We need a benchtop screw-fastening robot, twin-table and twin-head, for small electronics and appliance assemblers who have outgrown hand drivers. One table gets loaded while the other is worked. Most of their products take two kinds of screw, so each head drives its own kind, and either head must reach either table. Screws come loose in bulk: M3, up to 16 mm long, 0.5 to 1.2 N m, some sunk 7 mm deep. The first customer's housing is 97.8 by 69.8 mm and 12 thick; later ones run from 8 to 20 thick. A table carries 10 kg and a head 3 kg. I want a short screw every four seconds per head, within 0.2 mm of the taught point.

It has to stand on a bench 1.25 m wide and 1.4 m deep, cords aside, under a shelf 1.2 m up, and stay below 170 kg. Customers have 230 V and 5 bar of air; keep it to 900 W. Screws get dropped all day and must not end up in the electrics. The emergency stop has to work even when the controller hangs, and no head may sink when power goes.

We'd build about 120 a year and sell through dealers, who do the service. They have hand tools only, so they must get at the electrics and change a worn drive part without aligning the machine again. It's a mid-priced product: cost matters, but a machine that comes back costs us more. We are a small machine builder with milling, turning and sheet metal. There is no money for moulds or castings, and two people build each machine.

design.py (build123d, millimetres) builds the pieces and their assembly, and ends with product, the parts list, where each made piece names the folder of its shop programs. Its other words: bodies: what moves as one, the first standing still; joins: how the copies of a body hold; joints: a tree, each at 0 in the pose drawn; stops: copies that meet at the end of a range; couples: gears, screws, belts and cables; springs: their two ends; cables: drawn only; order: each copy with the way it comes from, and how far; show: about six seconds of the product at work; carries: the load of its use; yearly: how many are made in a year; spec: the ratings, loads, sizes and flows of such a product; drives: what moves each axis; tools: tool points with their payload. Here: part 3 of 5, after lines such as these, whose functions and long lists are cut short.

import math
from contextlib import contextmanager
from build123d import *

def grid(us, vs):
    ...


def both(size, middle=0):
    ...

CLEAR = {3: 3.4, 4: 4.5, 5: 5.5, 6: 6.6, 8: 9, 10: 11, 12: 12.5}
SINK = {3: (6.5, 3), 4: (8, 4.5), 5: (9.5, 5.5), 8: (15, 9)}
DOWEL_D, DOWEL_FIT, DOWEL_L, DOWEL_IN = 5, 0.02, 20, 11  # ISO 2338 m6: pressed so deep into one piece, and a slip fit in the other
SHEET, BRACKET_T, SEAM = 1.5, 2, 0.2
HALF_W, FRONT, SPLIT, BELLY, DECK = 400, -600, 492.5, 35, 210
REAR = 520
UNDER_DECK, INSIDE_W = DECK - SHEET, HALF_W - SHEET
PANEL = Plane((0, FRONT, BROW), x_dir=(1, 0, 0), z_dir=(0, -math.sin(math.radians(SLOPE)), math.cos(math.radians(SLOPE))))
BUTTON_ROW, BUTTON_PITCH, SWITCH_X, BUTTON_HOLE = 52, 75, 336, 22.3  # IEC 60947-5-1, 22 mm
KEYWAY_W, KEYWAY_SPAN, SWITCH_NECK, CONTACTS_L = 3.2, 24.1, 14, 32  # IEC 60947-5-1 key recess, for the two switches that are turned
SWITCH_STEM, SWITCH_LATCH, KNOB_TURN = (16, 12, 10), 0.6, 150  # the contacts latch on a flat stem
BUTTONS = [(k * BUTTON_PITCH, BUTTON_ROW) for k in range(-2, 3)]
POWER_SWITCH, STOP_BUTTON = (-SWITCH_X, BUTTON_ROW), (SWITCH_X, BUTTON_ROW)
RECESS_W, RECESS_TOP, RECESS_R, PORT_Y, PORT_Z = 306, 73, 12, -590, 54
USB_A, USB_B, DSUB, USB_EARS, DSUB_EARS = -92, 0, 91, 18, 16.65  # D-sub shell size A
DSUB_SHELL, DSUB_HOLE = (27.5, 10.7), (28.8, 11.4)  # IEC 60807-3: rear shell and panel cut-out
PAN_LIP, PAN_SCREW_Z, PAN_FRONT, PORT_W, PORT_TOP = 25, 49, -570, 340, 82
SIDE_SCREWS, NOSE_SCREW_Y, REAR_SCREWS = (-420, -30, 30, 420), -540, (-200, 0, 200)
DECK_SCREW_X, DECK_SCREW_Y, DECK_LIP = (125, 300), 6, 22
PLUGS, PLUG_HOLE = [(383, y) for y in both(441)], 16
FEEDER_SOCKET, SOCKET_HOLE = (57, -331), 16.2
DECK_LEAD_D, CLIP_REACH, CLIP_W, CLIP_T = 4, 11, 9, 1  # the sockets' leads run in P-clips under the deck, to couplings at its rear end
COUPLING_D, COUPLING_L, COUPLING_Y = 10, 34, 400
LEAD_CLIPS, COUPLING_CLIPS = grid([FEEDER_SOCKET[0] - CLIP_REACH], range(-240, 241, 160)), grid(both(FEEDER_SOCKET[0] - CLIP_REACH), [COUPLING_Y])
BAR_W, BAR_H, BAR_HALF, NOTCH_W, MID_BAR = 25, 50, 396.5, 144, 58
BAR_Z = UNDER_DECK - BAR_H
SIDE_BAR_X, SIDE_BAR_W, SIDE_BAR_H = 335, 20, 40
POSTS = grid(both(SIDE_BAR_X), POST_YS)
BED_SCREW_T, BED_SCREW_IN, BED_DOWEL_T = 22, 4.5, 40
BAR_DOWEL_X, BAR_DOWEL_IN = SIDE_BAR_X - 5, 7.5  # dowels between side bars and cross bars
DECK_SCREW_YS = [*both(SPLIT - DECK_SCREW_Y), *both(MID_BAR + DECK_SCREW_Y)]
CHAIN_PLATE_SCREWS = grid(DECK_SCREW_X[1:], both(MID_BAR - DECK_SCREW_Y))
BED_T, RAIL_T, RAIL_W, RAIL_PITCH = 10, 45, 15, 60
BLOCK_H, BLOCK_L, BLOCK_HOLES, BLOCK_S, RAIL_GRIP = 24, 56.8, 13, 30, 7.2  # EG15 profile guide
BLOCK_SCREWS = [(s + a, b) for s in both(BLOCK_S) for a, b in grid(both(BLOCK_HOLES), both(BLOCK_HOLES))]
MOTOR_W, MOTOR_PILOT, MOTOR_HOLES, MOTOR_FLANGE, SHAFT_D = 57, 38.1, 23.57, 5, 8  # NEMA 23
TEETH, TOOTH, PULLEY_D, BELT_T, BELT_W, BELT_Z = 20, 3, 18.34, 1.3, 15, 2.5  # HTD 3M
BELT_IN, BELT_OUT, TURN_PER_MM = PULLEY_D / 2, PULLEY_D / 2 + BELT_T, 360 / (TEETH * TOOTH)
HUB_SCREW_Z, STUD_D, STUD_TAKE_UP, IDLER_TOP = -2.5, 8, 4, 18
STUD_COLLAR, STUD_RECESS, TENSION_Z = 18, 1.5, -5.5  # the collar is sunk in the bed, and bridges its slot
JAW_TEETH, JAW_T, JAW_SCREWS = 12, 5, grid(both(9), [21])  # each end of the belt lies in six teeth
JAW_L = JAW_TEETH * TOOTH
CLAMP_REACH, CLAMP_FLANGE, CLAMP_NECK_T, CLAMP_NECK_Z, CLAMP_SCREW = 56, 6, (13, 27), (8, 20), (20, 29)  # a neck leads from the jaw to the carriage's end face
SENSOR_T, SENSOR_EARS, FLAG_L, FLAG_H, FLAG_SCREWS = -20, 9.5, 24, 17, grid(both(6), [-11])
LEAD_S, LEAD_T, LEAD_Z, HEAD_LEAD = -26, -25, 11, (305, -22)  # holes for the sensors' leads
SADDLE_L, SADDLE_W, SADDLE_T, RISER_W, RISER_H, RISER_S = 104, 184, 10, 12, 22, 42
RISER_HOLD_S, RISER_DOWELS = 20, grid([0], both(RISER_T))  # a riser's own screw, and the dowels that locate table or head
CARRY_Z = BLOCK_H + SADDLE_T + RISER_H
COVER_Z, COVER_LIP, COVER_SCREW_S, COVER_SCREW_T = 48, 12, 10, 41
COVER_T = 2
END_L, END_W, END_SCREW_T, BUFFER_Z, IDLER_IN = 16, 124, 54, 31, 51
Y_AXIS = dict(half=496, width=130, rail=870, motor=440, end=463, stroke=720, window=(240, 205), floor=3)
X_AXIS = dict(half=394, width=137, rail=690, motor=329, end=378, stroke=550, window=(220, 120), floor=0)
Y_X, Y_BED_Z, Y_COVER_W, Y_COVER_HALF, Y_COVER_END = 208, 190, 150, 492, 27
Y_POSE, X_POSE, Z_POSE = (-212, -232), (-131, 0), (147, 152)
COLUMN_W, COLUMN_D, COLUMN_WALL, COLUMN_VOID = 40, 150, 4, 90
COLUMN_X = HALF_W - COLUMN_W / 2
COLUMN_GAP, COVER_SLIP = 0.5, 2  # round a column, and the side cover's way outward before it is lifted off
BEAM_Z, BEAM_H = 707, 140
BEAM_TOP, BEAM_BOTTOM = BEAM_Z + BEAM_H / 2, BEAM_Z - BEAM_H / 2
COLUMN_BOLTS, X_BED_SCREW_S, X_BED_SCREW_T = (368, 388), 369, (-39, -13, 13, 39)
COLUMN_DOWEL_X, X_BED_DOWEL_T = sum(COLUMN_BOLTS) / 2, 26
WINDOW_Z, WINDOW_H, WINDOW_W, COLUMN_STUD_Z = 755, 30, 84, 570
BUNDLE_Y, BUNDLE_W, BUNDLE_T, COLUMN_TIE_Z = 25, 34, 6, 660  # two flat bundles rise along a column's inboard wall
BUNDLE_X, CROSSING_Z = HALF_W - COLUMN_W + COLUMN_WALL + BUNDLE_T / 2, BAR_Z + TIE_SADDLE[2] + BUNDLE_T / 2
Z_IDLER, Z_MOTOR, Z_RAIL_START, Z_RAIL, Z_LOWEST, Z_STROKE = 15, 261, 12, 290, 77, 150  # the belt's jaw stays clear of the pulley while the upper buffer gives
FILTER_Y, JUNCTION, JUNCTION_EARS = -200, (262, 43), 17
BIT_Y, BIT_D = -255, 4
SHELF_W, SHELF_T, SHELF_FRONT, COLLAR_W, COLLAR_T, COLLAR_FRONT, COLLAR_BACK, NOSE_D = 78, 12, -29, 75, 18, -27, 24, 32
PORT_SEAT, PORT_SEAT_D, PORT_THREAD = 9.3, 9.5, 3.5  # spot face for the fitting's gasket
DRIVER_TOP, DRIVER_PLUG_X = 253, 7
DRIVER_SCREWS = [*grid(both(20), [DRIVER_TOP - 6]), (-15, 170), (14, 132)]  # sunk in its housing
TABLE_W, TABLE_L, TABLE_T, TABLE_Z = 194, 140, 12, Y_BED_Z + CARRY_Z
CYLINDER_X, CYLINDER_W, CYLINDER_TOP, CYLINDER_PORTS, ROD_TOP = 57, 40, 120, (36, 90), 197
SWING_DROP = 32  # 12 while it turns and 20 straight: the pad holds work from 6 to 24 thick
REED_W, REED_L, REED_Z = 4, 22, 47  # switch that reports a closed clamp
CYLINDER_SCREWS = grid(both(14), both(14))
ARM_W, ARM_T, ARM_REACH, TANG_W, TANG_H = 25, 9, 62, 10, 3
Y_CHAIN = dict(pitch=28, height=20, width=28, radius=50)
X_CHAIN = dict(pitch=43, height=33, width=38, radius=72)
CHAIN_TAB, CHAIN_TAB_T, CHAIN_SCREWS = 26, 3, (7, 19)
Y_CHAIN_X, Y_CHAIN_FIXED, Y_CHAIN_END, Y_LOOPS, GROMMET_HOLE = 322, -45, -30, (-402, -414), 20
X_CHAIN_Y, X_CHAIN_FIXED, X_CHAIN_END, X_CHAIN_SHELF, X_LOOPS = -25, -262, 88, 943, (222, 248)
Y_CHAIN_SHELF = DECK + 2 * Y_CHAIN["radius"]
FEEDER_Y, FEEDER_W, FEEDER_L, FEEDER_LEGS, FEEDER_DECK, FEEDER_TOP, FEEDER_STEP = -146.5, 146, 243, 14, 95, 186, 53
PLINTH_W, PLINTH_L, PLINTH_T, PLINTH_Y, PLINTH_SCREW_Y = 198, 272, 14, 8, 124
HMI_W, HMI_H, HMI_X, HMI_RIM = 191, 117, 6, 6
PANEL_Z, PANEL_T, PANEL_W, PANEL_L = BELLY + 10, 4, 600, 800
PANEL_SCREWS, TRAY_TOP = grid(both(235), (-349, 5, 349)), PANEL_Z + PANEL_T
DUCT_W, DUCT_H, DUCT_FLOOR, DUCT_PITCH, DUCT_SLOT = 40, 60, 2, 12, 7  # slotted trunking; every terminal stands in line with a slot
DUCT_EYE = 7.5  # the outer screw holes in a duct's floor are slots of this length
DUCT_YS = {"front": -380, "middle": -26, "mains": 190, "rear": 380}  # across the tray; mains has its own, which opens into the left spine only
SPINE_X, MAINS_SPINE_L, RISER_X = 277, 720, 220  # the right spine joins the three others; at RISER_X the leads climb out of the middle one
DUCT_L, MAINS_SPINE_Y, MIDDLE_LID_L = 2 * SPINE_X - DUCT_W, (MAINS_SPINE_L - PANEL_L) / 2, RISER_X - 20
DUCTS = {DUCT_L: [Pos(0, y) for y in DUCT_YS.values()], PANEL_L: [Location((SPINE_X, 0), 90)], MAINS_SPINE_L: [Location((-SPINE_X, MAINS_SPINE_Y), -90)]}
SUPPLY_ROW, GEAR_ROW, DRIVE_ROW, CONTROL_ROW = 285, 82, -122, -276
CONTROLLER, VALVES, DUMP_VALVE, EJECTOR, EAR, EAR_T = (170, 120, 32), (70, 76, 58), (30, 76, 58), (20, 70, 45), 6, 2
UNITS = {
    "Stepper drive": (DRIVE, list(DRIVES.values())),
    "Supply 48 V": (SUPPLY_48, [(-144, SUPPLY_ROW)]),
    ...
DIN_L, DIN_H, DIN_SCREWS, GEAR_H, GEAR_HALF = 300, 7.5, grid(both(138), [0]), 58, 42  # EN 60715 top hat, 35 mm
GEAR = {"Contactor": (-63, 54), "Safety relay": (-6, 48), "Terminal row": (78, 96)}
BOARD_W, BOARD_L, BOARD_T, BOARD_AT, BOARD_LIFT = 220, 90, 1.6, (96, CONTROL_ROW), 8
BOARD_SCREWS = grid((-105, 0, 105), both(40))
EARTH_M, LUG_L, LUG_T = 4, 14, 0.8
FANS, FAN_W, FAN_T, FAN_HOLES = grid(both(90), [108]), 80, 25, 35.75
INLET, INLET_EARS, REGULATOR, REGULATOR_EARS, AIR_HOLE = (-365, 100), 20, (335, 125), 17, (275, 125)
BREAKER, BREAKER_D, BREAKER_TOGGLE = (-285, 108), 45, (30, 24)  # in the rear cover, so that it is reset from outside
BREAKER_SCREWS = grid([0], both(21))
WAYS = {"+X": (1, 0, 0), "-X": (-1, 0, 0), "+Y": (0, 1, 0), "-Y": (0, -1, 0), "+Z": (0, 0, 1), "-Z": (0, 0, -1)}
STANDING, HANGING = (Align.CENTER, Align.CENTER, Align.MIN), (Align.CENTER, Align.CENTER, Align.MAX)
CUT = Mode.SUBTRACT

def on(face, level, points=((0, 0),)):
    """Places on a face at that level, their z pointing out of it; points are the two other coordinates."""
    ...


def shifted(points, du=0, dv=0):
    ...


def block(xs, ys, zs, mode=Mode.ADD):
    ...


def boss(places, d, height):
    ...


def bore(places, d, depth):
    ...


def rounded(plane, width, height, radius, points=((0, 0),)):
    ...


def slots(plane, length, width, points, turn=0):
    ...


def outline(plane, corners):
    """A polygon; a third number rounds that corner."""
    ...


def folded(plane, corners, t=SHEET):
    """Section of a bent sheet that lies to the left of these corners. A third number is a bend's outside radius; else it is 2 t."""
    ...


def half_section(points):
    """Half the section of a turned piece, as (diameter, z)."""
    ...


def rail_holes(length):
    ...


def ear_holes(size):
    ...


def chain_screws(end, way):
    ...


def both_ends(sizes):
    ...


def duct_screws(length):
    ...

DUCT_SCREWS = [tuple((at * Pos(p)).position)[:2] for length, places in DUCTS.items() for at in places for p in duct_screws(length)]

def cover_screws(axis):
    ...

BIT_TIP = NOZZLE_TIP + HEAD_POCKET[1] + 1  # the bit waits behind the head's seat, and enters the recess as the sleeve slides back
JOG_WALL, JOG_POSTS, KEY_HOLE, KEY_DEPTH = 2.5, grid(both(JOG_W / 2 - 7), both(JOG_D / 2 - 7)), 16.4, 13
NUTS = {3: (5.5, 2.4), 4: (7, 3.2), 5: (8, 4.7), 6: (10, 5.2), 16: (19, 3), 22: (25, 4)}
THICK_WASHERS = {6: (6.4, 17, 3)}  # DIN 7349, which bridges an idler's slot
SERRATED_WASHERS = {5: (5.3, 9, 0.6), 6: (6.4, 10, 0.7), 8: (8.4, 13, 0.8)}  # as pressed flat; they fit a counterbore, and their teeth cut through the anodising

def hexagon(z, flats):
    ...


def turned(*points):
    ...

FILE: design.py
BELT_CENTRES = {"Y": Y_AXIS["motor"] + Y_AXIS["half"] - IDLER_IN, "X": X_AXIS["motor"] + X_AXIS["half"] - IDLER_IN, "Z": Z_MOTOR - Z_IDLER}  # each gives whole teeth


def make_belt(centres):
    with BuildPart() as belt:
        with BuildSketch(Plane.XY.offset(BELT_Z)):
            SlotCenterToCenter(centres, 2 * BELT_OUT)
            SlotCenterToCenter(centres, 2 * BELT_IN, mode=CUT)
        extrude(amount=BELT_W)
    return belt.part


def make_belt_jaw():
    with BuildPart() as jaw:
        block(both(JAW_L / 2), (BELT_IN - JAW_T, BELT_IN), (BELT_Z, BLOCK_H - 0.2))
        bore(on("+Z", BELT_Z + BELT_W, grid([TOOTH * (k + 0.5) - JAW_L / 2 for k in range(JAW_TEETH)], [BELT_IN - 0.3])), 1.9, BELT_W)
        bore(on("+Y", BELT_IN, JAW_SCREWS), CLEAR[3], JAW_T)
    return jaw.part


def make_home_sensor():
    with BuildPart() as sensor:
        block(both(13), both(6.5), (0, 3))
        block(both(3.2), both(6.5), (3, 14))
        block(both(4), both(2.5), (5, 14), CUT)
        bore(on("+Z", 3, grid(both(SENSOR_EARS), [0])), CLEAR[3], 3)
    return sensor.part

# ---------------------------------------------------------------- cable chains


def chain_pivots(chain, fixed, loop, end, shelf):
    """Pivots from the fixed end round the loop to the moving end, as (s, z) above the face that the chain lies on."""
    radius, low = chain["radius"], chain["height"] / 2
    start, middle, tip = Vector(fixed + 3, low), Vector(loop, low + radius), Vector(end + 3, shelf + low)
    reach = tip - middle
    sweep = math.atan2(reach.Y, reach.X) % math.tau - math.acos(radius / reach.length) + math.pi / 2
    leave = middle + Vector(math.sin(sweep), -math.cos(sweep)) * radius
    lower, bend, upper = loop - start.X, radius * sweep, (tip - leave).length
    links = round((lower + bend + upper) / chain["pitch"])
    pivots = []
    for k in range(links + 1):
        s = k * (lower + bend + upper) / links - lower
        if s < 0:
            pivots.append(Vector(loop + s, low))
        elif s < bend:
            pivots.append(middle + Vector(math.sin(s / radius), -math.cos(s / radius)) * radius)
        else:
            pivots.append(leave + (tip - leave) * ((s - bend) / upper))
    return pivots


def make_chain(chain, fixed, loop, end, shelf):
    pivots = chain_pivots(chain, fixed, loop, end, shelf)
    half, side = chain["height"] / 2, chain["width"] / 2
    links = [Location((a + b) / 2, math.degrees(math.atan2((b - a).Y, (b - a).X))) for a, b in zip(pivots, pivots[1:])]
    ends = [(fixed, 0), (end, shelf)]
    with BuildPart() as piece:
        with BuildSketch(Plane.XZ.offset(1 - side)):
            with Locations(links):
                Rectangle(chain["pitch"] - 3, 2 * half)
            with Locations([(s - CHAIN_TAB / 2 + 1, z + half * 0.6) for s, z in ends]):
                Rectangle(CHAIN_TAB + 2, half * 1.2)
        extrude(amount=2)
        with BuildSketch(Plane.XZ.offset(-side)):
            with Locations(pivots):
                Circle(half - 0.5)
        extrude(amount=3)
        with BuildSketch(Plane.XZ.offset(-side)):
            with Locations(pivots):
                Circle(half / 4)
        extrude(amount=1.5, mode=CUT)
        mirror(about=Plane.XZ)
        with BuildSketch(Plane.XZ):
            with Locations([link * Pos(0, edge) for link in links for edge in both(half - 1.25)]):
                Rectangle(0.55 * chain["pitch"], 2.5)
            with Locations([(s - CHAIN_TAB / 2, z + CHAIN_TAB_T / 2) for s, z in ends]):
                Rectangle(CHAIN_TAB, CHAIN_TAB_T)
        extrude(amount=side - 3, both=True)
        bore([at for s, z in ends for at in on("+Z", z + CHAIN_TAB_T, grid(chain_screws(s, -1), [0]))], CLEAR[4], CHAIN_TAB_T)
    return piece.part


Y_CHAINS = [(Y_CHAIN, -Y_CHAIN_FIXED, -loop, -pose - Y_CHAIN_END, Y_CHAIN_SHELF - DECK) for loop, pose in zip(Y_LOOPS, Y_POSE)]
X_CHAINS = [(X_CHAIN, X_CHAIN_FIXED, loop, pose + X_CHAIN_END, X_CHAIN_SHELF - BEAM_TOP) for loop, pose in zip(X_LOOPS, X_POSE)]


# ---------------------------------------------------------------- screwdriver, clamps and air parts


def make_screwdriver():
    rows = [(50, 39, 39, 19), (100, 39, 39, 18), (135, 42, 40, 17), (165, 44, 41, 14), (190, 50, 42, 11), (220, 53, 42, 9), (DRIVER_TOP, 54, 42, 8)]  # height, width, depth, corner
    with BuildPart() as driver:
        loft([rounded(Plane.XY.offset(z), width, depth, corner) for z, width, depth, corner in rows], ruled=True)
        revolve(half_section([(0, -15), (23, -15), (25, -13), (25, 0), (NOSE_D, 0), (NOSE_D, 30), (36, 30), (41, 37), (41, 43), (39, 44), (41, 45), (41, 49), (36, 50), (0, 50)]), Axis.Z)
        extrude(slots(Plane.XZ.offset(15), 16, 2, grid([0], range(70, 160, 6))), 5.6)
        boss(on("+Z", DRIVER_TOP, [(DRIVER_PLUG_X, 0)]), 28, 8)
        boss(on("+Z", DRIVER_TOP + 8, [(DRIVER_PLUG_X, 0)]), 16, 6)
        boss(on("-Y", 1.5, [(-14, DRIVER_TOP + 4)]), 12, 3)
        bore(on("-Y", -1.5, [(-14, DRIVER_TOP + 5)]), 6, 3)
        bore(on("-Z", -15), 13.1, 25)
        extrude(slots(Plane.XZ.offset(19), 6, 2, grid(range(-10, 11, 5), [DRIVER_TOP - 7]), 90), 3, mode=CUT)
        bore(on("-Y", -21, DRIVER_SCREWS), 5, 8)
        boss(on("-Y", -13, DRIVER_SCREWS), 4, 1.5)
        for x, low, high in ((-1, 186, 231), (1, 141, 231)):
            block((x * 19, x * 35), both(7), (low, high), CUT)
    return driver.part


def make_driver_lever():
    with BuildPart() as lever:
        extrude(outline(Plane.XZ, [(19, 142), (33, 143, 2), (27, 215), (28.5, 230, 2), (19, 230)]), 6.8, both=True)
    return lever.part


def make_driver_switch():
    with BuildPart() as switch:
        extrude(outline(Plane.XZ, [(-19, 187), (-19, 230), (-30, 230, 2), (-30, 187, 2)]), 6.8, both=True)
    return switch.part


def make_bit():
    """The driver's spindle and quick-change chuck with a 4 mm cross bit."""
    with BuildPart() as bit:
        revolve(half_section([(0, BIT_TIP), (1, BIT_TIP), (BIT_D, BIT_TIP + 3), (BIT_D, -25), (12, -25), (13, -24), (13, 9.9), (0, 9.9)]), Axis.Z)
        with Locations(*grid(both(1.9), both(1.9))):
            with Locations((0, 0, BIT_TIP)):
                Box(3, 3, 10, mode=CUT)
    return bit.part


def make_air_fitting():
    with BuildPart() as fitting:
        revolve(half_section([(0, -PORT_THREAD), (5, -PORT_THREAD), (5, 0), (9, 0), (9, 12), (12, 12), (12, 19), (0, 19)]), Axis.Z)
        extrude(hexagon(2, 12), 7)
        bore(on("+Z", 19), 2.5, 23)
        bore(on("+Z", 19), 6, 6)
    return fitting.part


def make_air_elbow():
    with BuildPart() as elbow:
        revolve(half_section([(0, -4), (5, -4), (5, 0), (10, 0), (10, 14), (0, 14)]), Axis.Z)
        boss(on("+Y", 0, [(0, 8.5)]), 9, 16)
    return elbow.part


def make_vacuum_filter():
    with BuildPart() as unit:
        revolve(half_section([(0, -4), (5, -4), (5, 0), (16, 0), (16, 13), (12, 13), (12, 19), (0, 19)]), Axis.Z)
        boss(on("-X", 0, [(0, 7)]), 11, 15)
    return unit.part


def make_junction_box():
    with BuildPart() as junction:
        block(both(JUNCTION_EARS + 4), both(10), (0, 3))
        block(both(JUNCTION_EARS - 4), both(10), (3, 26))
        bore(on("+Z", 3, grid(both(JUNCTION_EARS), [6])), CLEAR[3], 3)
    return junction.part


def make_clamp_cylinder():
    with BuildPart() as cylinder:
        extrude(rounded(Plane.XY, CYLINDER_W, CYLINDER_W, 9), CYLINDER_TOP - 6)
        extrude(rounded(Plane.XY.offset(CYLINDER_TOP - 6), CYLINDER_W + 7, CYLINDER_W + 7, 2), 6)
        boss(on("+Z", CYLINDER_TOP), 22, 36)
        boss(on("+Z", CYLINDER_TOP, grid([0], both(17))), 10, 6)
        extrude([Pos(0, y) * hexagon(CYLINDER_TOP + 6, 5).face() for y in both(17)], -3, mode=CUT)
        bore(on("+Z", ROD_TOP), 13.05, ROD_TOP - 50)
        bore(on("+Z", 96), 25, 12 + SWING_DROP)
        bore(on("-Z", 0, CYLINDER_SCREWS), 5, 12)
        bore(on("+X", CYLINDER_W / 2, grid([0], CYLINDER_PORTS)), 5, 6)
        block(both(REED_W, -CYLINDER_W / 2), both(REED_W / 2), (0, CYLINDER_TOP - 6), CUT)
    return cylinder.part


def make_clamp_switch():
    with BuildPart() as switch:
        block((-CYLINDER_W / 2, REED_W - CYLINDER_W / 2), both(REED_W / 2), (REED_Z, REED_Z + REED_L))
    return switch.part


def make_clamp_rod():
    with BuildPart() as rod:
        revolve(half_section([(0, 84), (24.9, 84), (24.9, 96), (13, 96), (13, ROD_TOP + TANG_H), (0, ROD_TOP + TANG_H)]), Axis.Z)
        for side in (-1, 1):
            block((side * (TANG_W / 2 - 0.05), side * 10), both(10), (ROD_TOP - 0.2, ROD_TOP + TANG_H), CUT)
        bore(on("+Z", ROD_TOP + TANG_H), 8, 14)
    return rod.part


def make_clamp_pad():
    with BuildPart() as pad:
        extrude(rounded(Plane.XY, 22, 22, 3), 8)
        boss(on("-Z", 0), 4, 7)
    return pad.part


def make_part_sensor():
    return turned((0, -22), (6, -22), (6, 0), (0, 0))


# ---------------------------------------------------------------- feeder, about the middle of its underside

FEEDER_FACE = -FEEDER_L / 2 + FEEDER_STEP
FEEDER_SIDE = [(-FEEDER_L / 2, FEEDER_LEGS, 5), (FEEDER_L / 2, FEEDER_LEGS, 5), (FEEDER_L / 2, FEEDER_TOP, 5), (FEEDER_FACE, FEEDER_TOP, 7), (FEEDER_FACE, FEEDER_DECK, 4), (-FEEDER_L / 2, FEEDER_DECK, 4)]
HOPPER, KEYPAD, PICKUP_Y, PICKUP_T, DISC_D = (-45, 108), (39, 154), BIT_Y - FEEDER_Y, 4, 30


def make_feeder_case():
    with BuildPart() as case:
        extrude(outline(Plane.YZ, FEEDER_SIDE), FEEDER_W / 2 - 3, both=True)
        boss(on("+Z", 0, grid(both(48), both(95))), 16, FEEDER_LEGS)
        hopper = outline(Plane.XZ.offset(-HOPPER[0]), [(-64, FEEDER_TOP), (-64, 120), (-12, 80), (12, 80), (64, 120), (64, FEEDER_TOP)])
        extrude(hopper, HOPPER[1] - HOPPER[0], dir=(0, 1, 0), mode=CUT)
        block((-7, 22), (FEEDER_FACE - 5, HOPPER[0]), (FEEDER_DECK, FEEDER_DECK + 21), CUT)
        block(both(18.5), (-FEEDER_L / 2, -FEEDER_L / 2 + 5), (60, FEEDER_DECK), CUT)
        boss(on("-Y", -FEEDER_L / 2, grid((-34, 0, 34), [34])), 6, 1.5)
    return case.part


def make_feeder_side():
    with BuildPart() as side:
        extrude(outline(Plane.YZ, FEEDER_SIDE), 1.5, both=True)
        chamfer(side.faces().filter_by(Axis.X).edges(), 1.4)
    return side.part


def make_feeder_lid():
    with BuildPart() as lid:
        extrude(rounded(Plane.XY.offset(FEEDER_TOP), 134, HOPPER[1] - HOPPER[0] + 8, 3, [(0, sum(HOPPER) / 2)]), 2)
        block(both(9, -38), (HOPPER[0], HOPPER[0] + 8), (FEEDER_TOP + 2, FEEDER_TOP + 5))
    return lid.part


def make_feeder_keypad():
    with BuildPart() as keypad:
        extrude(rounded(Plane.XZ, 52, 42, 1), 0.8)
        boss(on("-Y", -0.8, [(7, -12)]), 6, 0.5)
    return keypad.part


def make_feeder_display():
    with BuildPart() as display:
        extrude(rounded(Plane.XZ, 36, 17, 1), 0.8)
        extrude(rounded(Plane.XZ.offset(0.4), 5, 11, 1, grid((-12, -4, 4, 12), [0])), 0.4, mode=CUT)
    return display.part


def make_feeder_key():
    return turned((0, 0), (8, 0), (7, 1), (0, 1))


def make_feeder_track():
    """Slotted rail from the hopper, pickup plate, its front plate and the holding plate."""
    front, top = -FEEDER_L / 2, FEEDER_DECK + PICKUP_T
    with BuildPart() as track:
        block(both(25), (front - 2, FEEDER_FACE - 5), (FEEDER_DECK, top))
        block(both(18), (front + 2, front + 5), (61, FEEDER_DECK))
        block(both(5), (FEEDER_FACE - 6, HOPPER[1] - 10), (FEEDER_DECK, top))
        block(both(5), (HOPPER[0] + 1, HOPPER[1] - 10), (80, FEEDER_DECK))
        block(both(1.6), (PICKUP_Y + DISC_D, HOPPER[1] - 14), (FEEDER_DECK + 1, top), CUT)
        block((12, 20), (FEEDER_FACE - 9, FEEDER_FACE - 5), (top, 122))
        block((-5, 20), (FEEDER_FACE - 9, HOPPER[0] + 20), (top + 4, top + 6))
        block((14, 41), (FEEDER_FACE - 5, FEEDER_FACE), (117, 131))
        boss(on("-Y", FEEDER_FACE - 5, [(20, 124), (35, 124)]), 6, 2)
        boss(on("-Y", front + 2, grid(both(11), (68, 84))), 4.5, 1.5)
        bore(on("+Z", top, [(0, PICKUP_Y + DISC_D / 2 - 1)]), DISC_D + 0.2, 3)
    return track.part


def make_feeder_disc():
    with BuildPart() as disc:
        Cylinder(DISC_D / 2, 3, align=STANDING)
        bore([Pos(0, 0, 3) * at for at in PolarLocations(DISC_D / 2 - 1, 4)], 3.2, 3)
        boss(on("+Z", 3, grid(both(4), [0])), 4, 1)
    return disc.part


def make_feeder_eye():
    with BuildPart() as eye:
        extrude(rounded(Plane.XY, 13, 14, 1), 9)
    return eye.part


def make_feeder_brush():
    with BuildPart() as brush:
        boss(on("+Y", HOPPER[0]), 6, 85)
        block(both(2), (HOPPER[0] + 26, HOPPER[0] + 80), (-38, 0))
    return brush.part


# ---------------------------------------------------------------- controls, plugs and electrics


def make_button():
    return turned((0, -40), (19, -40), (19, -14), (22, -14), (22, 0), (32, 0), (32, 1), (27, 3.5), (22.2, 3.5), (22.2, 1), (0, 1))


def make_button_cap():
    return turned((0, 1), (22, 1), (22, 4.5, 1.5), (0, 4.5))


def switch_neck():
    """Thread for the panel nut, the key that sits in the panel's recess, and the notched stem for the contacts."""
    width, depth, length = SWITCH_STEM
    boss(on("-Z", 0), 22, SWITCH_NECK)
    block(both(KEYWAY_W / 2 - 0.1), (0, KEYWAY_SPAN - BUTTON_HOLE / 2 - 0.4), (0.1 - SHEET, 0))
    block(both(width / 2), both(depth / 2), (-SWITCH_NECK - length, -SWITCH_NECK))
    for x in both(width / 2):
        block(both(SWITCH_LATCH, x), both(depth), (-SWITCH_NECK - 2, -SWITCH_NECK), CUT)


def make_power_switch():
    with BuildPart() as switch:
        revolve(half_section([(0, 0), (40, 0), (40, 7, 2), (33, 7), (33, 11, 1.5), (0, 11)]), Axis.Z)
        extrude(outline(Plane.XZ.rotated((0, 0, KNOB_TURN)), [(-15, 11), (16, 11), (27, 18), (27, 24, 2), (-15, 22, 3)]), 3.5, both=True)
        switch_neck()
    return switch.part


def make_stop_button():
    with BuildPart() as button:
        revolve(half_section([(0, 0), (29, 0), (29, 10), (22, 10), (22, 17), (38, 17), (38, 26, 3), (20, 29), (0, 29.5)]), Axis.Z)
        switch_neck()
    return button.part


def make_contact_block():
    """Its socket is keyed to the switch's stem, and two latches snap into the stem's notches."""
    half_w, half_d, length = (SWITCH_STEM[0] + 0.2) / 2, (SWITCH_STEM[1] + 0.2) / 2, SWITCH_STEM[2] + 0.2
    with BuildPart() as contacts:
        extrude(rounded(Plane.XY, 34, 30, 3), CONTACTS_L)
        block(both(half_w), both(half_d), (0, length), CUT)
        block(both(half_w + 3), both(4), (0, length + 4), CUT)
        for side in (-1, 1):
            block((side * half_w, side * (half_w + 1.2)), both(3), (0, length + 4))
            block((side * (half_w - SWITCH_LATCH), side * half_w), both(3), (0, 1.9))
    return contacts.part


def make_jog_key():
    return turned((0, -KEY_DEPTH), (16, -KEY_DEPTH), (16, 0), (21, 0), (21, 5), (18.2, 5), (18.2, 2), (0, 2))


def make_jog_cap():
    return turned((0, 2), (18, 2), (18, 9, 2), (0, 9))


def make_round_socket():
    return turned((0, -10), (16, -10), (16, 0), (19, 0), (19, 2), (16, 2), (16, 8), (0, 8))


def make_round_plug():
    with BuildPart() as plug:
        revolve(half_section([(16, 0), (19, 0), (19, 11), (15, 12), (15, 29), (12, 32), (12, 42), (7, 42), (7, 38), (0, 38), (0, 7.5), (16, 7.5)]), Axis.Z)
        block(both(8), both(3), (34, 38))
    return plug.part


def make_coupling():
    return turned((0, -COUPLING_L), (6, -COUPLING_L), (COUPLING_D, 8 - COUPLING_L), (COUPLING_D, 0), (8, 0), (8, -7), (0, -7))


def make_coupling_plug():
    return turned((0, -6), (8, -6), (8, 0), (COUPLING_D, 0), (COUPLING_D, COUPLING_L - 8), (6, COUPLING_L), (0, COUPLING_L))


def make_usb_socket():
    with BuildPart() as socket:
        extrude(slots(Plane.XY, 2 * USB_EARS + 8, 16, [(0, 0)]), 8)
        block(both(9), both(8), (8, 30))
        block(both(4.3), both(4), (0, 9), CUT)
        bore(on("-Z", 0, grid(both(USB_EARS), [0])), 3, 8)
    return socket.part


def make_dsub_socket():
    with BuildPart() as socket:
        extrude(rounded(Plane.XY, 39, 12.5, 1), 1)
        extrude(rounded(Plane.XY, 24.6, 8, 2), 7)
        extrude(rounded(Plane.XY, *DSUB_SHELL, 2.5), -8)
        boss(on("+Z", 1, grid(both(DSUB_EARS), [0])), 5, 6)
        boss(on("-Z", 0, grid(both(DSUB_EARS), [0])), 3, 6)
        bore(on("+Z", 7, grid(both(DSUB_EARS), [0])), 3, 5)
    return socket.part


def make_dsub_plug():
    with BuildPart() as plug:
        extrude(outline(Plane.XZ, [(-20.5, 0), (20.5, 0), (20.5, 16), (13, 19), (11, 34, 3), (-11, 34, 3), (-13, 19), (-20.5, 16)]), 8, both=True)
        boss(on("+Z", 34), 11, 12)
        boss(on("+Z", 15, grid(both(DSUB_EARS), [0])), 6, 20)
        boss(on("-Z", 0, grid(both(DSUB_EARS), [0])), 3, 4)
    return plug.part


def make_screen():
    with BuildPart() as screen:
        extrude(rounded(Plane.XY, HMI_W, HMI_H, 3), 6)
        chamfer(screen.faces().sort_by(Axis.Z)[-1].edges(), 2)
        extrude(rounded(Plane.XY, HMI_W - 2 * HMI_RIM, HMI_H - 2 * HMI_RIM, 1), -36)
        extrude(rounded(Plane.XY.offset(6), 172, 106, 2), -1, mode=CUT)
    return screen.part


def make_screen_face():
    with BuildPart() as face:
        extrude(rounded(Plane.XY.offset(5), 171.6, 105.6, 2), 1)
        extrude(rounded(Plane.XY.offset(5), 142, 86, 2), 1, mode=CUT)
        bore(on("+Z", 6, grid([79], (-15, 0, 15))), 3, 1)
    return face.part


def make_screen_glass():
    with BuildPart() as glass:
        extrude(rounded(Plane.XY.offset(5), 132, 78, 1), 0.5)
    return glass.part


def make_screen_clip():
    with BuildPart() as clip:
        block(both(60), (HMI_H / 2 - HMI_RIM, HMI_H / 2), (-SHEET - 12, -SHEET))
    return clip.part


def make_unit(size, fins=0):
    """A boxed unit with two mounting ears and a terminal strip on top."""
    width, length, height = size
    with BuildPart() as unit:
        block(both(width / 2), both(length / 2), (0, height - 10))
        block(both(min(width / 2, 20)), both(length / 2 + 2 * EAR), (0, EAR_T))
        block(both(width / 2 - 3), both(length / 2 - 4), (height - 10, height))
        bore(on("+Z", EAR_T, ear_holes(size)), CLEAR[4], EAR_T)
        for k in range(fins):
            block((-width / 2, 6 - width / 2), both(length / 2), (6 + 7 * k, 10 + 7 * k), CUT)
    return unit.part


def make_din_rail():
    with BuildPart() as rail:
        extrude(folded(Plane.YZ, [(-17.5, DIN_H - 1), (-13.5, DIN_H - 1, 1.5), (-13.5, 0, 1.5), (13.5, 0, 1.5), (13.5, DIN_H - 1, 1.5), (17.5, DIN_H - 1)], 1), DIN_L / 2, both=True)
        bore(on("+Z", 1, DIN_SCREWS), CLEAR[4], 1)
    return rail.part


def make_rail_gear(width):
    side = [(17.6, 0), (17.6, -1.1), (17, -1.1), (17.6, -3), (19.5, -3), (19.5, 2), (GEAR_HALF, 2), (GEAR_HALF, GEAR_H - 14), (22, GEAR_H - 14), (22, GEAR_H)]
    with BuildPart() as gear:
        extrude(outline(Plane.YZ, side + [(-y, z) for y, z in side[::-1]]), width / 2 - 0.2, both=True)
        bore(on("+Z", GEAR_H - 14, grid([x - width / 2 for x in range(6, width, 12)], both(32))), 6, 2)
    return gear.part


def make_duct(length, junctions=()):
    """Slotted trunking along x, with the fingers of its +y wall broken out where others join it. The middle screw places it, and the outer two stand in slots."""
    half, count = DUCT_W / 2, int(length / 2 / DUCT_PITCH - 1)
    middle, *outer = duct_screws(length)
    rim = [(0, -7), (-1.8, -6), (-1.8, -3.5), (-1.2, -3.5), (-1.2, -1.2), (-3, -1.2), (-3, -7), (-1.5, -8)]
    side = [(half, 0), *shifted(rim, half, DUCT_H), (half - 1.5, DUCT_FLOOR)]
    with BuildPart() as duct:
        extrude(outline(Plane.YZ, side + [(-y, z) for y, z in side[::-1]]), length / 2, both=True)
        with Locations((0, 0, DUCT_FLOOR + 4)):
            with GridLocations(DUCT_PITCH, 0, 2 * count + 1, 1):
                Box(DUCT_SLOT, DUCT_W, DUCT_H, align=STANDING, mode=CUT)
        for x in junctions:
            block(both(half, x), (0, half), (DUCT_FLOOR, DUCT_H), CUT)
        bore(on("+Z", DUCT_FLOOR, [middle]), CLEAR[4], DUCT_FLOOR)
        extrude(slots(Plane.XY, DUCT_EYE, CLEAR[4], outer), DUCT_FLOOR, mode=CUT)
    return duct.part


def make_duct_lid(length):
    side = shifted([(0, 0), (0, -5.2), (-1.1, -5.2), (-1.75, -3.6), (-1.15, -3.6), (-1.15, -1.2)], DUCT_W / 2, DUCT_H)
    with BuildPart() as lid:
        extrude(outline(Plane.YZ, side + [(-y, z) for y, z in side[::-1]]), length / 2, both=True)
    return lid.part


def make_fan():
    with BuildPart() as fan:
        extrude(rounded(Plane.XY, FAN_W, FAN_W, 4), FAN_T)
        bore(on("+Z", FAN_T), FAN_W - 4, FAN_T)
        Cylinder(16, FAN_T, align=STANDING)
        with Locations([at * Pos(0, 0, FAN_T / 2) * Rot(40, 0, 0) for at in PolarLocations(26, 7)]):
            Box(25, 22, 1.2)
        bore(on("-Z", 0, grid(both(FAN_HOLES), both(FAN_HOLES))), 4, FAN_T)
    return fan.part


def make_lock_washer():
    """DIN 6798 A for M4, as pressed flat; its teeth cut through the paint."""
    with BuildPart() as washer:
        with BuildSketch():
            Circle(4)
            Circle(2.15, mode=CUT)
            with PolarLocations(4, 10):
                Rectangle(1.6, 0.6, mode=CUT)
        extrude(amount=LUG_T)
    return washer.part


def make_earth_lug():
    """Ring terminal; its barrel lies along +x."""
    with BuildPart() as lug:
        Cylinder(4, LUG_T, align=STANDING)
        block((0, LUG_L), both(2), (0, LUG_T))
        boss(on("+X", LUG_L / 2, [(0, 2)]), 4.5, LUG_L / 2)
        bore(on("+Z", LUG_T), 4.3, LUG_T)
    return lug.part


def make_mains_inlet():
    with BuildPart() as inlet:
        extrude(rounded(Plane.XY, 2 * INLET_EARS + 10, 38, 6), 5)
        extrude(rounded(Plane.XY, 27.5, 33.5, 2), -45)
        block(both(12), (-4, 13), (-10, 5), CUT)
        bore(on("+Z", 5, grid(both(INLET_EARS), [0])), 3, 5)
    return inlet.part


def make_breaker():
    """Stands behind its panel, with the toggle's housing through it."""
    with BuildPart() as breaker:
        block(both(19), both(26), (0, BREAKER_D))
        extrude(rounded(Plane.XY, *BREAKER_TOGGLE, 1), -3)
        block(both(12), (1, 7), (-13, -3))
        bore(on("-Z", 0, BREAKER_SCREWS), 3, 6)
    return breaker.part


def make_regulator():
    with BuildPart() as regulator:
        block(both(23), both(20), (0, 44))
        boss(on("+Y", 20, [(0, 24)]), 30, 55)
        boss(on("-Y", -20, [(0, 24)]), 28, 34)
        boss(on("+Z", 44), 36, 14)
        bore(on("-Z", 0, grid(both(REGULATOR_EARS), [0])), 4, 10)
    return regulator.part


# ---------------------------------------------------------------- where every copy sits, in the order of assembly

PLACES, MOTOR_SEATS, BODIES, JOINS, JOINTS, COUPLES, MOTOR_DRIVES, SPRINGS, STOPS, ORDER = {}, {}, {"frame": []}, [], [], [], [], [], [], [[]]
UP, DOWN, FORWARD, BACKWARD = WAYS["+Z"], WAYS["-Z"], WAYS["-Y"], WAYS["+Y"]
SIDES = [Location(), Rot(0, 0, 180)]  # the machine's rear half repeats its front half
ENDS = ("Front", "Rear")


def point(at, *local):
    return [round(v, 3) for v in (at * Pos(*local or (0, 0, 0))).position]


def along(at, way="+Z"):
    return [round(v, 6) + 0.0 for v in (at * Pos(WAYS[way])).position - at.position]


def within(frame, places):
    return [frame * at for at in places]


def copies(piece, places, body="frame"):
    places = [places] if isinstance(places, Location) else places
    names = [f"{piece}-{len(PLACES.get(piece, [])) + k + 1}" for k in range(len(places))]
    PLACES.setdefault(piece, []).extend(places)
    BODIES.setdefault(body, []).extend(names)
    return names


def step(names, way, travel=60):
    ORDER[-1].append({"put": names, "from": list(way), "travel": travel})
    return names[0]


def put(piece, places, body="frame", way=None, travel=60):
    """One step of the assembly; without a way the copies come in along their own z."""
    names = copies(piece, places, body)
    return step(names, way or along(PLACES[piece][-1]), travel)


def screws(size, places, body="frame", kind="Screw"):
    return put(f"{kind} {size}", places, body, travel=int(size.split("x")[1]) + 5)


def button_screws(size, places, body="frame"):
    return screws(size, places, body, "Button screw")


def press_in(piece, places, host, body="frame", join="press", way=None, travel=25):
    names = copies(piece, places, body)
    step(names, way or along(PLACES[piece][-1]), travel)
    JOINS.extend([name, host, join] for name in names)
    return names[0]


def by_path(*moves):
    """The last step comes in by these straight moves, given from its place outward."""
    ORDER[-1][-1] = {"put": ORDER[-1][-1]["put"], "path": [list(move) for move in moves]}


@contextmanager
def aside(name, way, travel):
    """What is put together inside this goes into the machine as one."""
    ORDER.append([])
    yield
    steps = ORDER.pop()
    ORDER[-1] += [{"group": name, "steps": steps}, {"put": ["@" + name], "from": list(way), "travel": travel}]


def in_place(names, how):
    ORDER[-1].append({"put": names, "in_place": how})
    return names[0]


def joint(name, kind, parent, at, axis, **more):
    JOINTS.append({"name": name, "type": kind, "on": parent, "moves": name, "at": at, "axis": list(axis), **more})


def lugs(stud, turns):
    return [stud * Location((0, 0, NUTS[4][1] + LUG_T * (k + 1)), (0, 0, turn)) for k, turn in enumerate(turns)]


def fit_earth_stud(host, stud, turns):
    """A stud on the inner face of a sheet, masked from the paint, with a lug for each of these directions."""
    press_in("Clinch stud M4x16", stud * Pos(0, 0, -SHEET), host, way=along(stud, "-Z"))
    put("Lock washer", stud)
    put("Nut M4", stud * Pos(0, 0, LUG_T))
    for lug in lugs(stud, turns):
        put("Earth lug", lug)
    put("Nut M4", lug * Pos(0, 0, LUG_T))


def bonding_screws(places):
    """Cover screws, the last on a serrated washer that earths the cover through its paint."""
    put("Lock washer", places[-1])
    button_screws("M4x8", [*places[:-1], places[-1] * Pos(0, 0, LUG_T)])


def bonding_bolts(size, places, every=1):
    """Screws between anodised pieces; a serrated washer under every so many earths both through the bare thread."""
    m, bonded = int(size[1]), places[::every]
    put(f"Serrated washer M{m}", bonded)
    screws(size, [at * Pos(0, 0, SERRATED_WASHERS[m][2]) if at in bonded else at for at in places])


def tie(piece, places, hosts, body="frame"):
    names = copies(piece, places, body)
    in_place(names, "tied")
    JOINS.extend([name, host, "tie"] for name, host in zip(names, hosts))


def fit_base():
    floor = Pos(0, 0, BELLY)
    pan = put("Pan", floor)
    side_ys = [NOSE_SCREW_Y, *SIDE_SCREWS]
    press_in("Clinch nut M4", on("+X", SHEET - INSIDE_W, grid(side_ys, [PAN_SCREW_Z])), pan)
    press_in("Clinch nut M4", on("-X", INSIDE_W - SHEET, grid(side_ys, [PAN_SCREW_Z])), pan)
    press_in("Clinch nut M4", on("-Y", REAR - 2 * SHEET, grid(REAR_SCREWS, [PAN_SCREW_Z])), pan)
    press_in("Standoff M4x10", on("+Z", BELLY, PANEL_SCREWS), pan, way=DOWN)
    for name in ("mains", "pan"):
        fit_earth_stud(pan, *EARTHS[name])
    put("USB socket", on("+Y", PORT_Y + SHEET, [(USB_B, PORT_Z)]))
    button_screws("M3x8", on("-Y", PORT_Y, grid(both(USB_EARS, USB_B), [PORT_Z])))
    put("D-sub socket", on("-Y", PORT_Y, [(DSUB, PORT_Z)]))
    put("Nut M3", on("+Y", PORT_Y + SHEET, grid(both(DSUB_EARS, DSUB), [PORT_Z])))

    top = TRAY_TOP
    with aside("electrics", UP, 150):
        tray = put("Electrical tray", Pos(0, 0, PANEL_Z))
        posts = shifted(BOARD_SCREWS, *BOARD_AT)
        press_in("Standoff M3x12", on("+Z", PANEL_Z, posts), tray, way=DOWN)
        put("Interface board", Pos(*BOARD_AT, top + BOARD_LIFT))
        screws("M3x8", on("+Z", top + BOARD_LIFT + BOARD_T, posts))
        for name, (size, spots) in UNITS.items():
            put(name, on("+Z", top, spots))
            button_screws("M4x6", on("+Z", top + EAR_T, [p for at in spots for p in shifted(ear_holes(size), *at)]))
        rail = put("DIN rail", Pos(0, GEAR_ROW, top))
        button_screws("M4x6", on("+Z", top + 1, shifted(DIN_SCREWS, 0, GEAR_ROW)))
        for name, (x, _) in GEAR.items():
            press_in(name, Pos(x, GEAR_ROW, top + DIN_H), rail, join="snap")
        for length, places in DUCTS.items():
            put(f"Duct {length}", within(Pos(0, 0, top), places))
        button_screws("M4x6", on("+Z", top + DUCT_FLOOR, DUCT_SCREWS))
    button_screws("M4x12", on("+Z", top, PANEL_SCREWS))


def fit_frame():
    with aside("frame", UP, 200):
        for side in SIDES:
            bar = put("Side bar", side * Pos(-SIDE_BAR_X, 0, BAR_Z - SIDE_BAR_H) * Rot(0, 0, -90))
            press_in("Dowel 5x20", within(side, on("+Z", BAR_Z - DOWEL_IN, grid([-BAR_DOWEL_X], both_ends(y - BAR_DOWEL_IN for y in (SPLIT, MID_BAR))))), bar)
        put("Post", on("+Z", BELLY + SHEET, POSTS), way=DOWN)
        screws("M8x45", on("+Z", BAR_Z - SINK[8][1], POSTS))
        for side in SIDES:
            outer, _ = (put("Cross bar", side * Pos(0, -y, BAR_Z)) for y in (SPLIT, MID_BAR))
            press_in("Dowel 5x20", within(side, on("+Z", Y_BED_Z - BED_T - DOWEL_IN, grid(both(Y_X, BED_DOWEL_T), [BED_SCREW_IN - SPLIT]))), outer)
        bonding_bolts("M8x55", on("+Z", UNDER_DECK - SINK[8][1], grid(both(SIDE_BAR_X), both_ends((SPLIT, MID_BAR)))))  # tightened when the frame's diagonals are equal
        seats = on("+Z", BAR_Z, grid(both(SIDE_BAR_X), both(BUNDLE_Y)))
        saddles = [put("Tie saddle", seat) for seat in seats]
        button_screws("M4x8", [seat * Pos(0, 0, 1) for seat in seats])
        tie("Bundle tie", on("-Z", CROSSING_Z + BUNDLE_T / 2, grid(both(SIDE_BAR_X), both(BUNDLE_Y))), saddles)
        put("Lock washer", FRAME_LUG * Pos(0, 0, -LUG_T))
        put("Earth lug", FRAME_LUG)
        button_screws("M4x8", FRAME_LUG * Pos(0, 0, LUG_T))
        for k, side in enumerate(SIDES):
            with aside(f"chain plate {k + 1}", UP, 60):
                plate = put("Chain plate", side * Pos(0, 0, DECK))
                press_in("Clinch nut M4", within(side, on("-Z", UNDER_DECK, grid([Y_CHAIN_X], both_ends(chain_screws(Y_CHAIN_FIXED, 1))))), plate)
                put("Table grommet", side * Pos(Y_CHAIN_X, 0, DECK))
            bonding_screws(within(side, on("+Z", DECK, CHAIN_PLATE_SCREWS)))
        for k, side in enumerate(SIDES):
            with aside(f"column {k + 1}", UP, 60):
                column = put("Column", side * Pos(COLUMN_X, 0, UNDER_DECK))
                press_in("Dowel 5x20", within(side, on("-Z", UNDER_DECK + DOWEL_IN, grid([COLUMN_DOWEL_X], both(MID_BAR)))), column)
                for face, way in (("-Y", -1), ("+Y", 1)):
                    press_in("Dowel 5x20", within(side, on(face, way * (COLUMN_D / 2 - DOWEL_IN), [(X_BED_SCREW_S, BEAM_Z + X_BED_DOWEL_T)])), column)
                tie("Bundle tie", within(side, on("+X", HALF_W - COLUMN_W, grid(both(BUNDLE_Y), [COLUMN_TIE_Z]))), [column] * 2)  # drawn tight once the leads are in
            bonding_bolts("M8x70", within(side, on("-Z", BAR_Z, grid(COLUMN_BOLTS, both(MID_BAR)))), 4)
    put("Foot", on("+Z", BELLY, POSTS), way=DOWN)
    for face, side in (("-Y", -1), ("+Y", 1)):
        button_screws("M4x8", on(face, side * COLUMN_D / 2, grid(both(X_BED_SCREW_S), [COLUMN_STUD_Z])))

def fit_duct_lids():
    """They come in through the open rear once the leads are laid; those of the cross ducts are in halves, which pass between the Y motors."""
    for length in (PANEL_L, MAINS_SPINE_L):
        press_in(f"Duct lid {length}", PLACES[f"Duct {length}"], f"Duct {length}-1", join="snap")
        by_path((0, 0, 10), (0, 2 * REAR, 0))
    for k, (name, y) in enumerate(DUCT_YS.items()):
        length = MIDDLE_LID_L if name == "middle" else DUCT_L // 2
        for x in both(length / 2):
            press_in(f"Duct lid {length}", Pos(x, y, TRAY_TOP), f"Duct {DUCT_L}-{k + 1}", join="snap")
            by_path((0, 0, 25), (-x, 0, 0), (0, REAR + DUCT_W - y, 0))


def fit_deck():
    """The base stays open until every lead is on its terminal. The deck is wired on the bench, slides in from behind, and is plugged in through the open rear."""
    with aside("deck", BACKWARD, SPLIT + REAR + 10):
        deck = put("Deck", Pos(0, 0, DECK))
        press_in("Clinch nut M5", [side * at for side in SIDES for at in on("-Z", UNDER_DECK, grid([0], both(PLINTH_SCREW_Y, FEEDER_Y + PLINTH_Y)))], deck)
        put("Round socket", [side * Pos(*FEEDER_SOCKET, DECK) for side in SIDES])
        put("Panel nut M16", [side * at for side in SIDES for at in on("-Z", UNDER_DECK, [FEEDER_SOCKET])])
        press_in("Clinch stud M4x16", on("-Z", DECK, LEAD_CLIPS + COUPLING_CLIPS), deck, way=UP)
        put("P-clip 4", on("-Z", UNDER_DECK, LEAD_CLIPS))
        for stud, turn, coupling in zip(on("-Z", UNDER_DECK, COUPLING_CLIPS), SIDES[::-1], COUPLINGS):
            clip = put("P-clip 10", stud * turn)
            press_in("Coupling", coupling, clip, join="clamp", travel=COUPLING_L)
        put("Nut M4", on("-Z", UNDER_DECK - 2 * CLIP_T, LEAD_CLIPS + COUPLING_CLIPS))
        trays = [fit_pedestal(k) for k in (0, 1)]
    put("Coupling plug", COUPLINGS, travel=10)
    button_screws("M4x8", on("+Z", DECK, grid(both(DECK_SCREW_X[0]), DECK_SCREW_YS[:2])))
    bonding_screws(on("+Z", DECK, grid(both(DECK_SCREW_X[0]), DECK_SCREW_YS[2:])))
    return trays


def fit_side_covers():
    for side, (hand, out, face) in grid(SIDES, (("Right", 1, "+X"), ("Left", -1, "-X"))):
        cover = put(f"{hand} side cover", side * Pos(0, 0, DECK))
        by_path(*(point(side, *move) for move in ((out * COVER_SLIP, 0, 0), (0, 0, DECK_LIP + 3), (0, -25, 0), (out * 150, 0, 0))))
        press_in("Hole plug", side * Pos(out * PLUGS[0][0], PLUGS[0][1], DECK), cover, join="snap")
        button_screws("M4x8", within(side, on("+Z", DECK, grid([out * DECK_SCREW_X[1]], DECK_SCREW_YS[::2]))))
        bonding_screws(within(side, on(face, out * HALF_W, grid(SIDE_SCREWS[:2], [PAN_SCREW_Z]))))


def rail_screws(bed, parent, spots, track):
    screws("M4x16", within(bed, on("+Z", RAIL_GRIP, grid(spots, [track]))), parent)


def fit_master_rail(bed, parent, length, middle):
    """It is pressed against the bed's shoulder while its screws are tightened."""
    put(f"Rail {length}", bed * Pos(middle, RAIL_T, 0), parent)
    rail_screws(bed, parent, [middle + s for s in rail_holes(length)], RAIL_T)


def fit_blocks(name, bed, rail_end, tracks, pose):
    for s in both(BLOCK_S, pose):
        put("Rail block", within(bed, on("+Z", 0, grid([s], tracks))), name, along(bed, "+X"), rail_end + BLOCK_L - s)


def fit_drive(name, bed, parent, idler, idler_end, motor, home, end_face, braked=False):
    """Motor, pulley, idler, belt and home sensor on the bed whose frame is given; the carriage's end face will stand at "end_face"."""
    shaft, wheel, back = f"{name} motor", f"{name} idler", along(bed, "-Z")
    seat, stud = bed * Pos(motor, 0, 0) * Rot(0, 0, 180 if name == "Y1" else 0), bed * Pos(idler, 0, 0)  # the plugs of both Y motors look inboard
    MOTOR_SEATS[name] = seat
    with aside(f"{name} motor with pulley", back, 50):
        parts = copies("Brake motor" if braked else "Motor", seat * Pos(0, 0, -BED_T), parent) + copies("Brake motor rotor" if braked else "Motor rotor", seat * Pos(0, 0, -BED_T), shaft)
        step(parts, back)
        pulley = put("Pulley", seat, shaft)
        screws("M4x5", within(seat, on("+X", SHAFT_D / 2 + 4.5, [(0, HUB_SCREW_Z)])), shaft, "Set screw")  # on the shaft's flat, with threadlocker
    screws("M4x12", within(seat, on("-Z", -BED_T - MOTOR_FLANGE, grid(both(MOTOR_HOLES), both(MOTOR_HOLES)))), parent)
    put("Idler stud", stud, parent)
    put("Thick washer", within(stud, on("-Z", -BED_T)), parent)
    put("Nut M6", within(stud, on("-Z", -BED_T - THICK_WASHERS[6][2])), parent)
    screws(f"M4x{20 if braked else 55}", within(bed, on("-X", idler_end, [(0, TENSION_Z)])), parent)
    idle = step(copies("Idler", stud, wheel) + copies("Idler bearings", stud, parent), along(bed))
    put("E-clip", stud * Pos(0, 0, IDLER_TOP), parent, along(bed, "-X"), 12)
    # The belt is cut from the roll and led round both wheels; the jaw is shut on its two ends, and then the idler is drawn tight
    belt = in_place(copies(f"{name[0]} belt", bed * Pos((idler + motor) / 2, 0, 0), parent), "threaded")
    clamp = bed * Pos(end_face - CLAMP_REACH, 0, 0)
    put("Belt clamp", clamp, name)
    jaw = put("Belt jaw", clamp, name)
    screws("M3x12", within(clamp, on("-Y", BELT_IN - JAW_T, JAW_SCREWS)), name)
    sensor = bed * Pos(home, SENSOR_T, 0)
    put("Home sensor", sensor, parent)
    screws("M3x8", within(sensor, on("+Z", 3, grid(both(SENSOR_EARS), [0]))), parent)
    joint(shaft, "hinge", parent, point(seat), along(bed))
    joint(wheel, "hinge", parent, point(stud), along(bed))
    COUPLES.append({"follows": shaft, "drive": name, "ratio": -TURN_PER_MM, "between": [pulley, jaw], "belt": belt})
    COUPLES.append({"follows": wheel, "drive": shaft, "between": [idle, pulley], "belt": belt})
    MOTOR_DRIVES.append({"joint": name, "by": parts, **(dict(rated=90, peak=125, speed=300, brake=True) if braked else dict(rated=110, peak=200, speed=500))})


def fit_home_flag(name, at):
    put("Home flag", at * Pos(0, 0, BLOCK_H), name, along(at, "-Z"))
    button_screws("M3x8", within(at, on("-Z", BLOCK_H - SHEET, FLAG_SCREWS)), name)


def carriage_screws(name, at, tracks, end_face):
    """Into the rail blocks, and through the belt clamp's flange."""
    screws("M4x10", within(at, on("+Z", BLOCK_H + SADDLE_T - SINK[4][1], [p for t in tracks for p in shifted(BLOCK_SCREWS, 0, t)])), name)
    screws("M5x16", within(at, on("+X", end_face + CLAMP_FLANGE, [CLAMP_SCREW])), name)


def fit_module(name, bed, axis, pose):
    """A covered belt axis, without its cover."""
    plate = put(f"{name[0]} bed", bed)
    fit_master_rail(bed, "frame", axis["rail"], 0)
    holes = rail_holes(axis["rail"])
    under_saddle = [s for s in holes if abs(s - pose) < (SADDLE_L + RAIL_PITCH) / 2]
    put(f"Rail {axis['rail']}", bed * Pos(0, -RAIL_T, 0))
    rail_screws(bed, "frame", under_saddle, -RAIL_T)  # finger-tight at first
    fit_drive(name, bed, "frame", IDLER_IN - axis["half"], -axis["half"], axis["motor"], -axis["stroke"] / 2, pose + SADDLE_L / 2)
    if axis is Y_AXIS:  # over the electrics
        press_in("Lead bush", bed * Pos(LEAD_S - axis["stroke"] / 2, LEAD_T, 0), plate)
    fit_blocks(name, bed, axis["rail"] / 2, both(RAIL_T), pose)
    at = bed * Pos(pose, 0, 0)
    with aside(f"{name} saddle", along(bed), 40):
        saddle = put("Saddle", at * Pos(0, 0, BLOCK_H), name)
        fit_home_flag(name, at)
        press_in("Dowel 5x40", within(at, on("+Z", BLOCK_H + 1, RISER_DOWELS)), saddle, name)
        put("Riser", within(at, on("+Z", BLOCK_H + SADDLE_T, RISER_DOWELS)), name)
        screws("M5x25", within(at, on("+Z", CARRY_Z - SINK[5][1], shifted(RISER_DOWELS, RISER_HOLD_S))), name)
    carriage_screws(name, at, both(RAIL_T), SADDLE_L / 2)
    rail_screws(bed, "frame", [s for s in holes if s not in under_saddle], -RAIL_T)  # the saddle is run along, and sets this rail parallel as they are tightened
    for side in SIDES:
        end = bed * side * Pos(axis["end"], 0, 0)
        put("End block", end)
        screws("M5x50", within(end, on("+Z", COVER_Z - COVER_T - SINK[5][1], grid([END_L / 2], both(END_SCREW_T)))))
        put("Buffer", within(end, on("-X", 0, [(0, BUFFER_Z)])), travel=12)


def fit_y_cover(name, bed):
    top = bed * Pos(0, 0, COVER_Z)
    with aside(f"{name} cover", UP, 60):
        cover = put("Y cover", top)
        press_in("Y cover rib", top, cover, join="weld", way=DOWN)  # stitch welds along both its edges
    button_screws("M4x8", within(top, on("+Z", 0, cover_screws(Y_AXIS))))


def stroke(axis, pose):
    return [end - pose for end in both(axis["stroke"] / 2)]


def fit_nose():
    with aside("nose", FORWARD, 130):
        skirt = put("Nose skirt", Location())
        press_in("Nose panel", Location(), skirt, join="weld")  # TIG corner seam, ground flush
        for colour, at in zip(("Green", "Red", "Yellow", "Green", "Red"), BUTTONS):
            seat = PANEL.location * Pos(at)
            step(copies("Push button", seat) + copies(f"{colour} cap", seat), along(seat))
            put("Panel nut M22", within(seat, on("-Z", -SHEET)))
        for name, contacts, at in (("Power switch", "Switch contacts", POWER_SWITCH), ("Stop button", "Stop contacts", STOP_BUTTON)):
            seat = PANEL.location * Pos(at)
            head = put(name, seat)
            put("Panel nut M22", within(seat, on("-Z", -SHEET)), travel=SWITCH_NECK + SWITCH_STEM[2])
            press_in(contacts, within(seat, on("-Z", -SWITCH_NECK)), head, join="snap", travel=SWITCH_STEM[2] + 2)
        fit_earth_stud(skirt, *EARTHS["nose"])
    button_screws("M4x8", on("+Z", DECK, grid(both_ends(DECK_SCREW_X), [-SPLIT - DECK_SCREW_Y])))
    for side, face in ((-1, "-X"), (1, "+X")):
        button_screws("M4x8", on(face, side * HALF_W, [(NOSE_SCREW_Y, PAN_SCREW_Z)]))


def fit_rear():
    with aside("rear", BACKWARD, 80):
        cover = put("Rear cover", Location())
        put("Fan", on("-Y", REAR - SHEET, FANS))
        button_screws("M4x12", on("+Y", REAR, [p for x, z in FANS for p in grid(both(FAN_HOLES, x), both(FAN_HOLES, z))]))
        put("Mains inlet", on("+Y", REAR, [INLET]))
        button_screws("M3x6", on("-Y", REAR - SHEET, grid(both(INLET_EARS, INLET[0]), [INLET[1]])))
        put("Breaker", on("-Y", REAR - SHEET, [BREAKER]))
        button_screws("M3x6", on("+Y", REAR, shifted(BREAKER_SCREWS, *BREAKER)))
        put("Air regulator", on("+Y", REAR, [REGULATOR]))
        button_screws("M4x8", on("-Y", REAR - SHEET, grid(both(REGULATOR_EARS, REGULATOR[0]), [REGULATOR[1]])))
        put("Grommet", on("+Y", REAR, [AIR_HOLE]))
        fit_earth_stud(cover, *EARTHS["rear"])
    button_screws("M4x8", on("+Z", DECK, grid(both_ends(DECK_SCREW_X), [SPLIT + DECK_SCREW_Y])))
    button_screws("M4x8", on("+Y", REAR, grid(REAR_SCREWS, [PAN_SCREW_Z])))


def fit_chain(piece, at, shape, name, *moves):
    _, fixed, _, end, shelf = shape
    chain = put(piece, at, way=along(at, "+X"), travel=300)
    if moves:
        by_path(*moves)
    button_screws("M4x8", within(at, on("+Z", CHAIN_TAB_T, grid(chain_screws(fixed, -1), [0]))))
    button_screws("M4x8", within(at, on("+Z", shelf + CHAIN_TAB_T, grid(chain_screws(end, -1), [0]))), name)
    return chain, point(at, fixed, 0, 0)


def elbows(k):
    """The clamp cylinder's two air elbows, which open toward the rear."""
    ports = on("+X", CYLINDER_X + CYLINDER_W / 2, grid([0], CYLINDER_PORTS))
    return [TABLES[k] * Pos(0, 0, TABLE_T) * at * SIDES[1 - k] for at in ports]
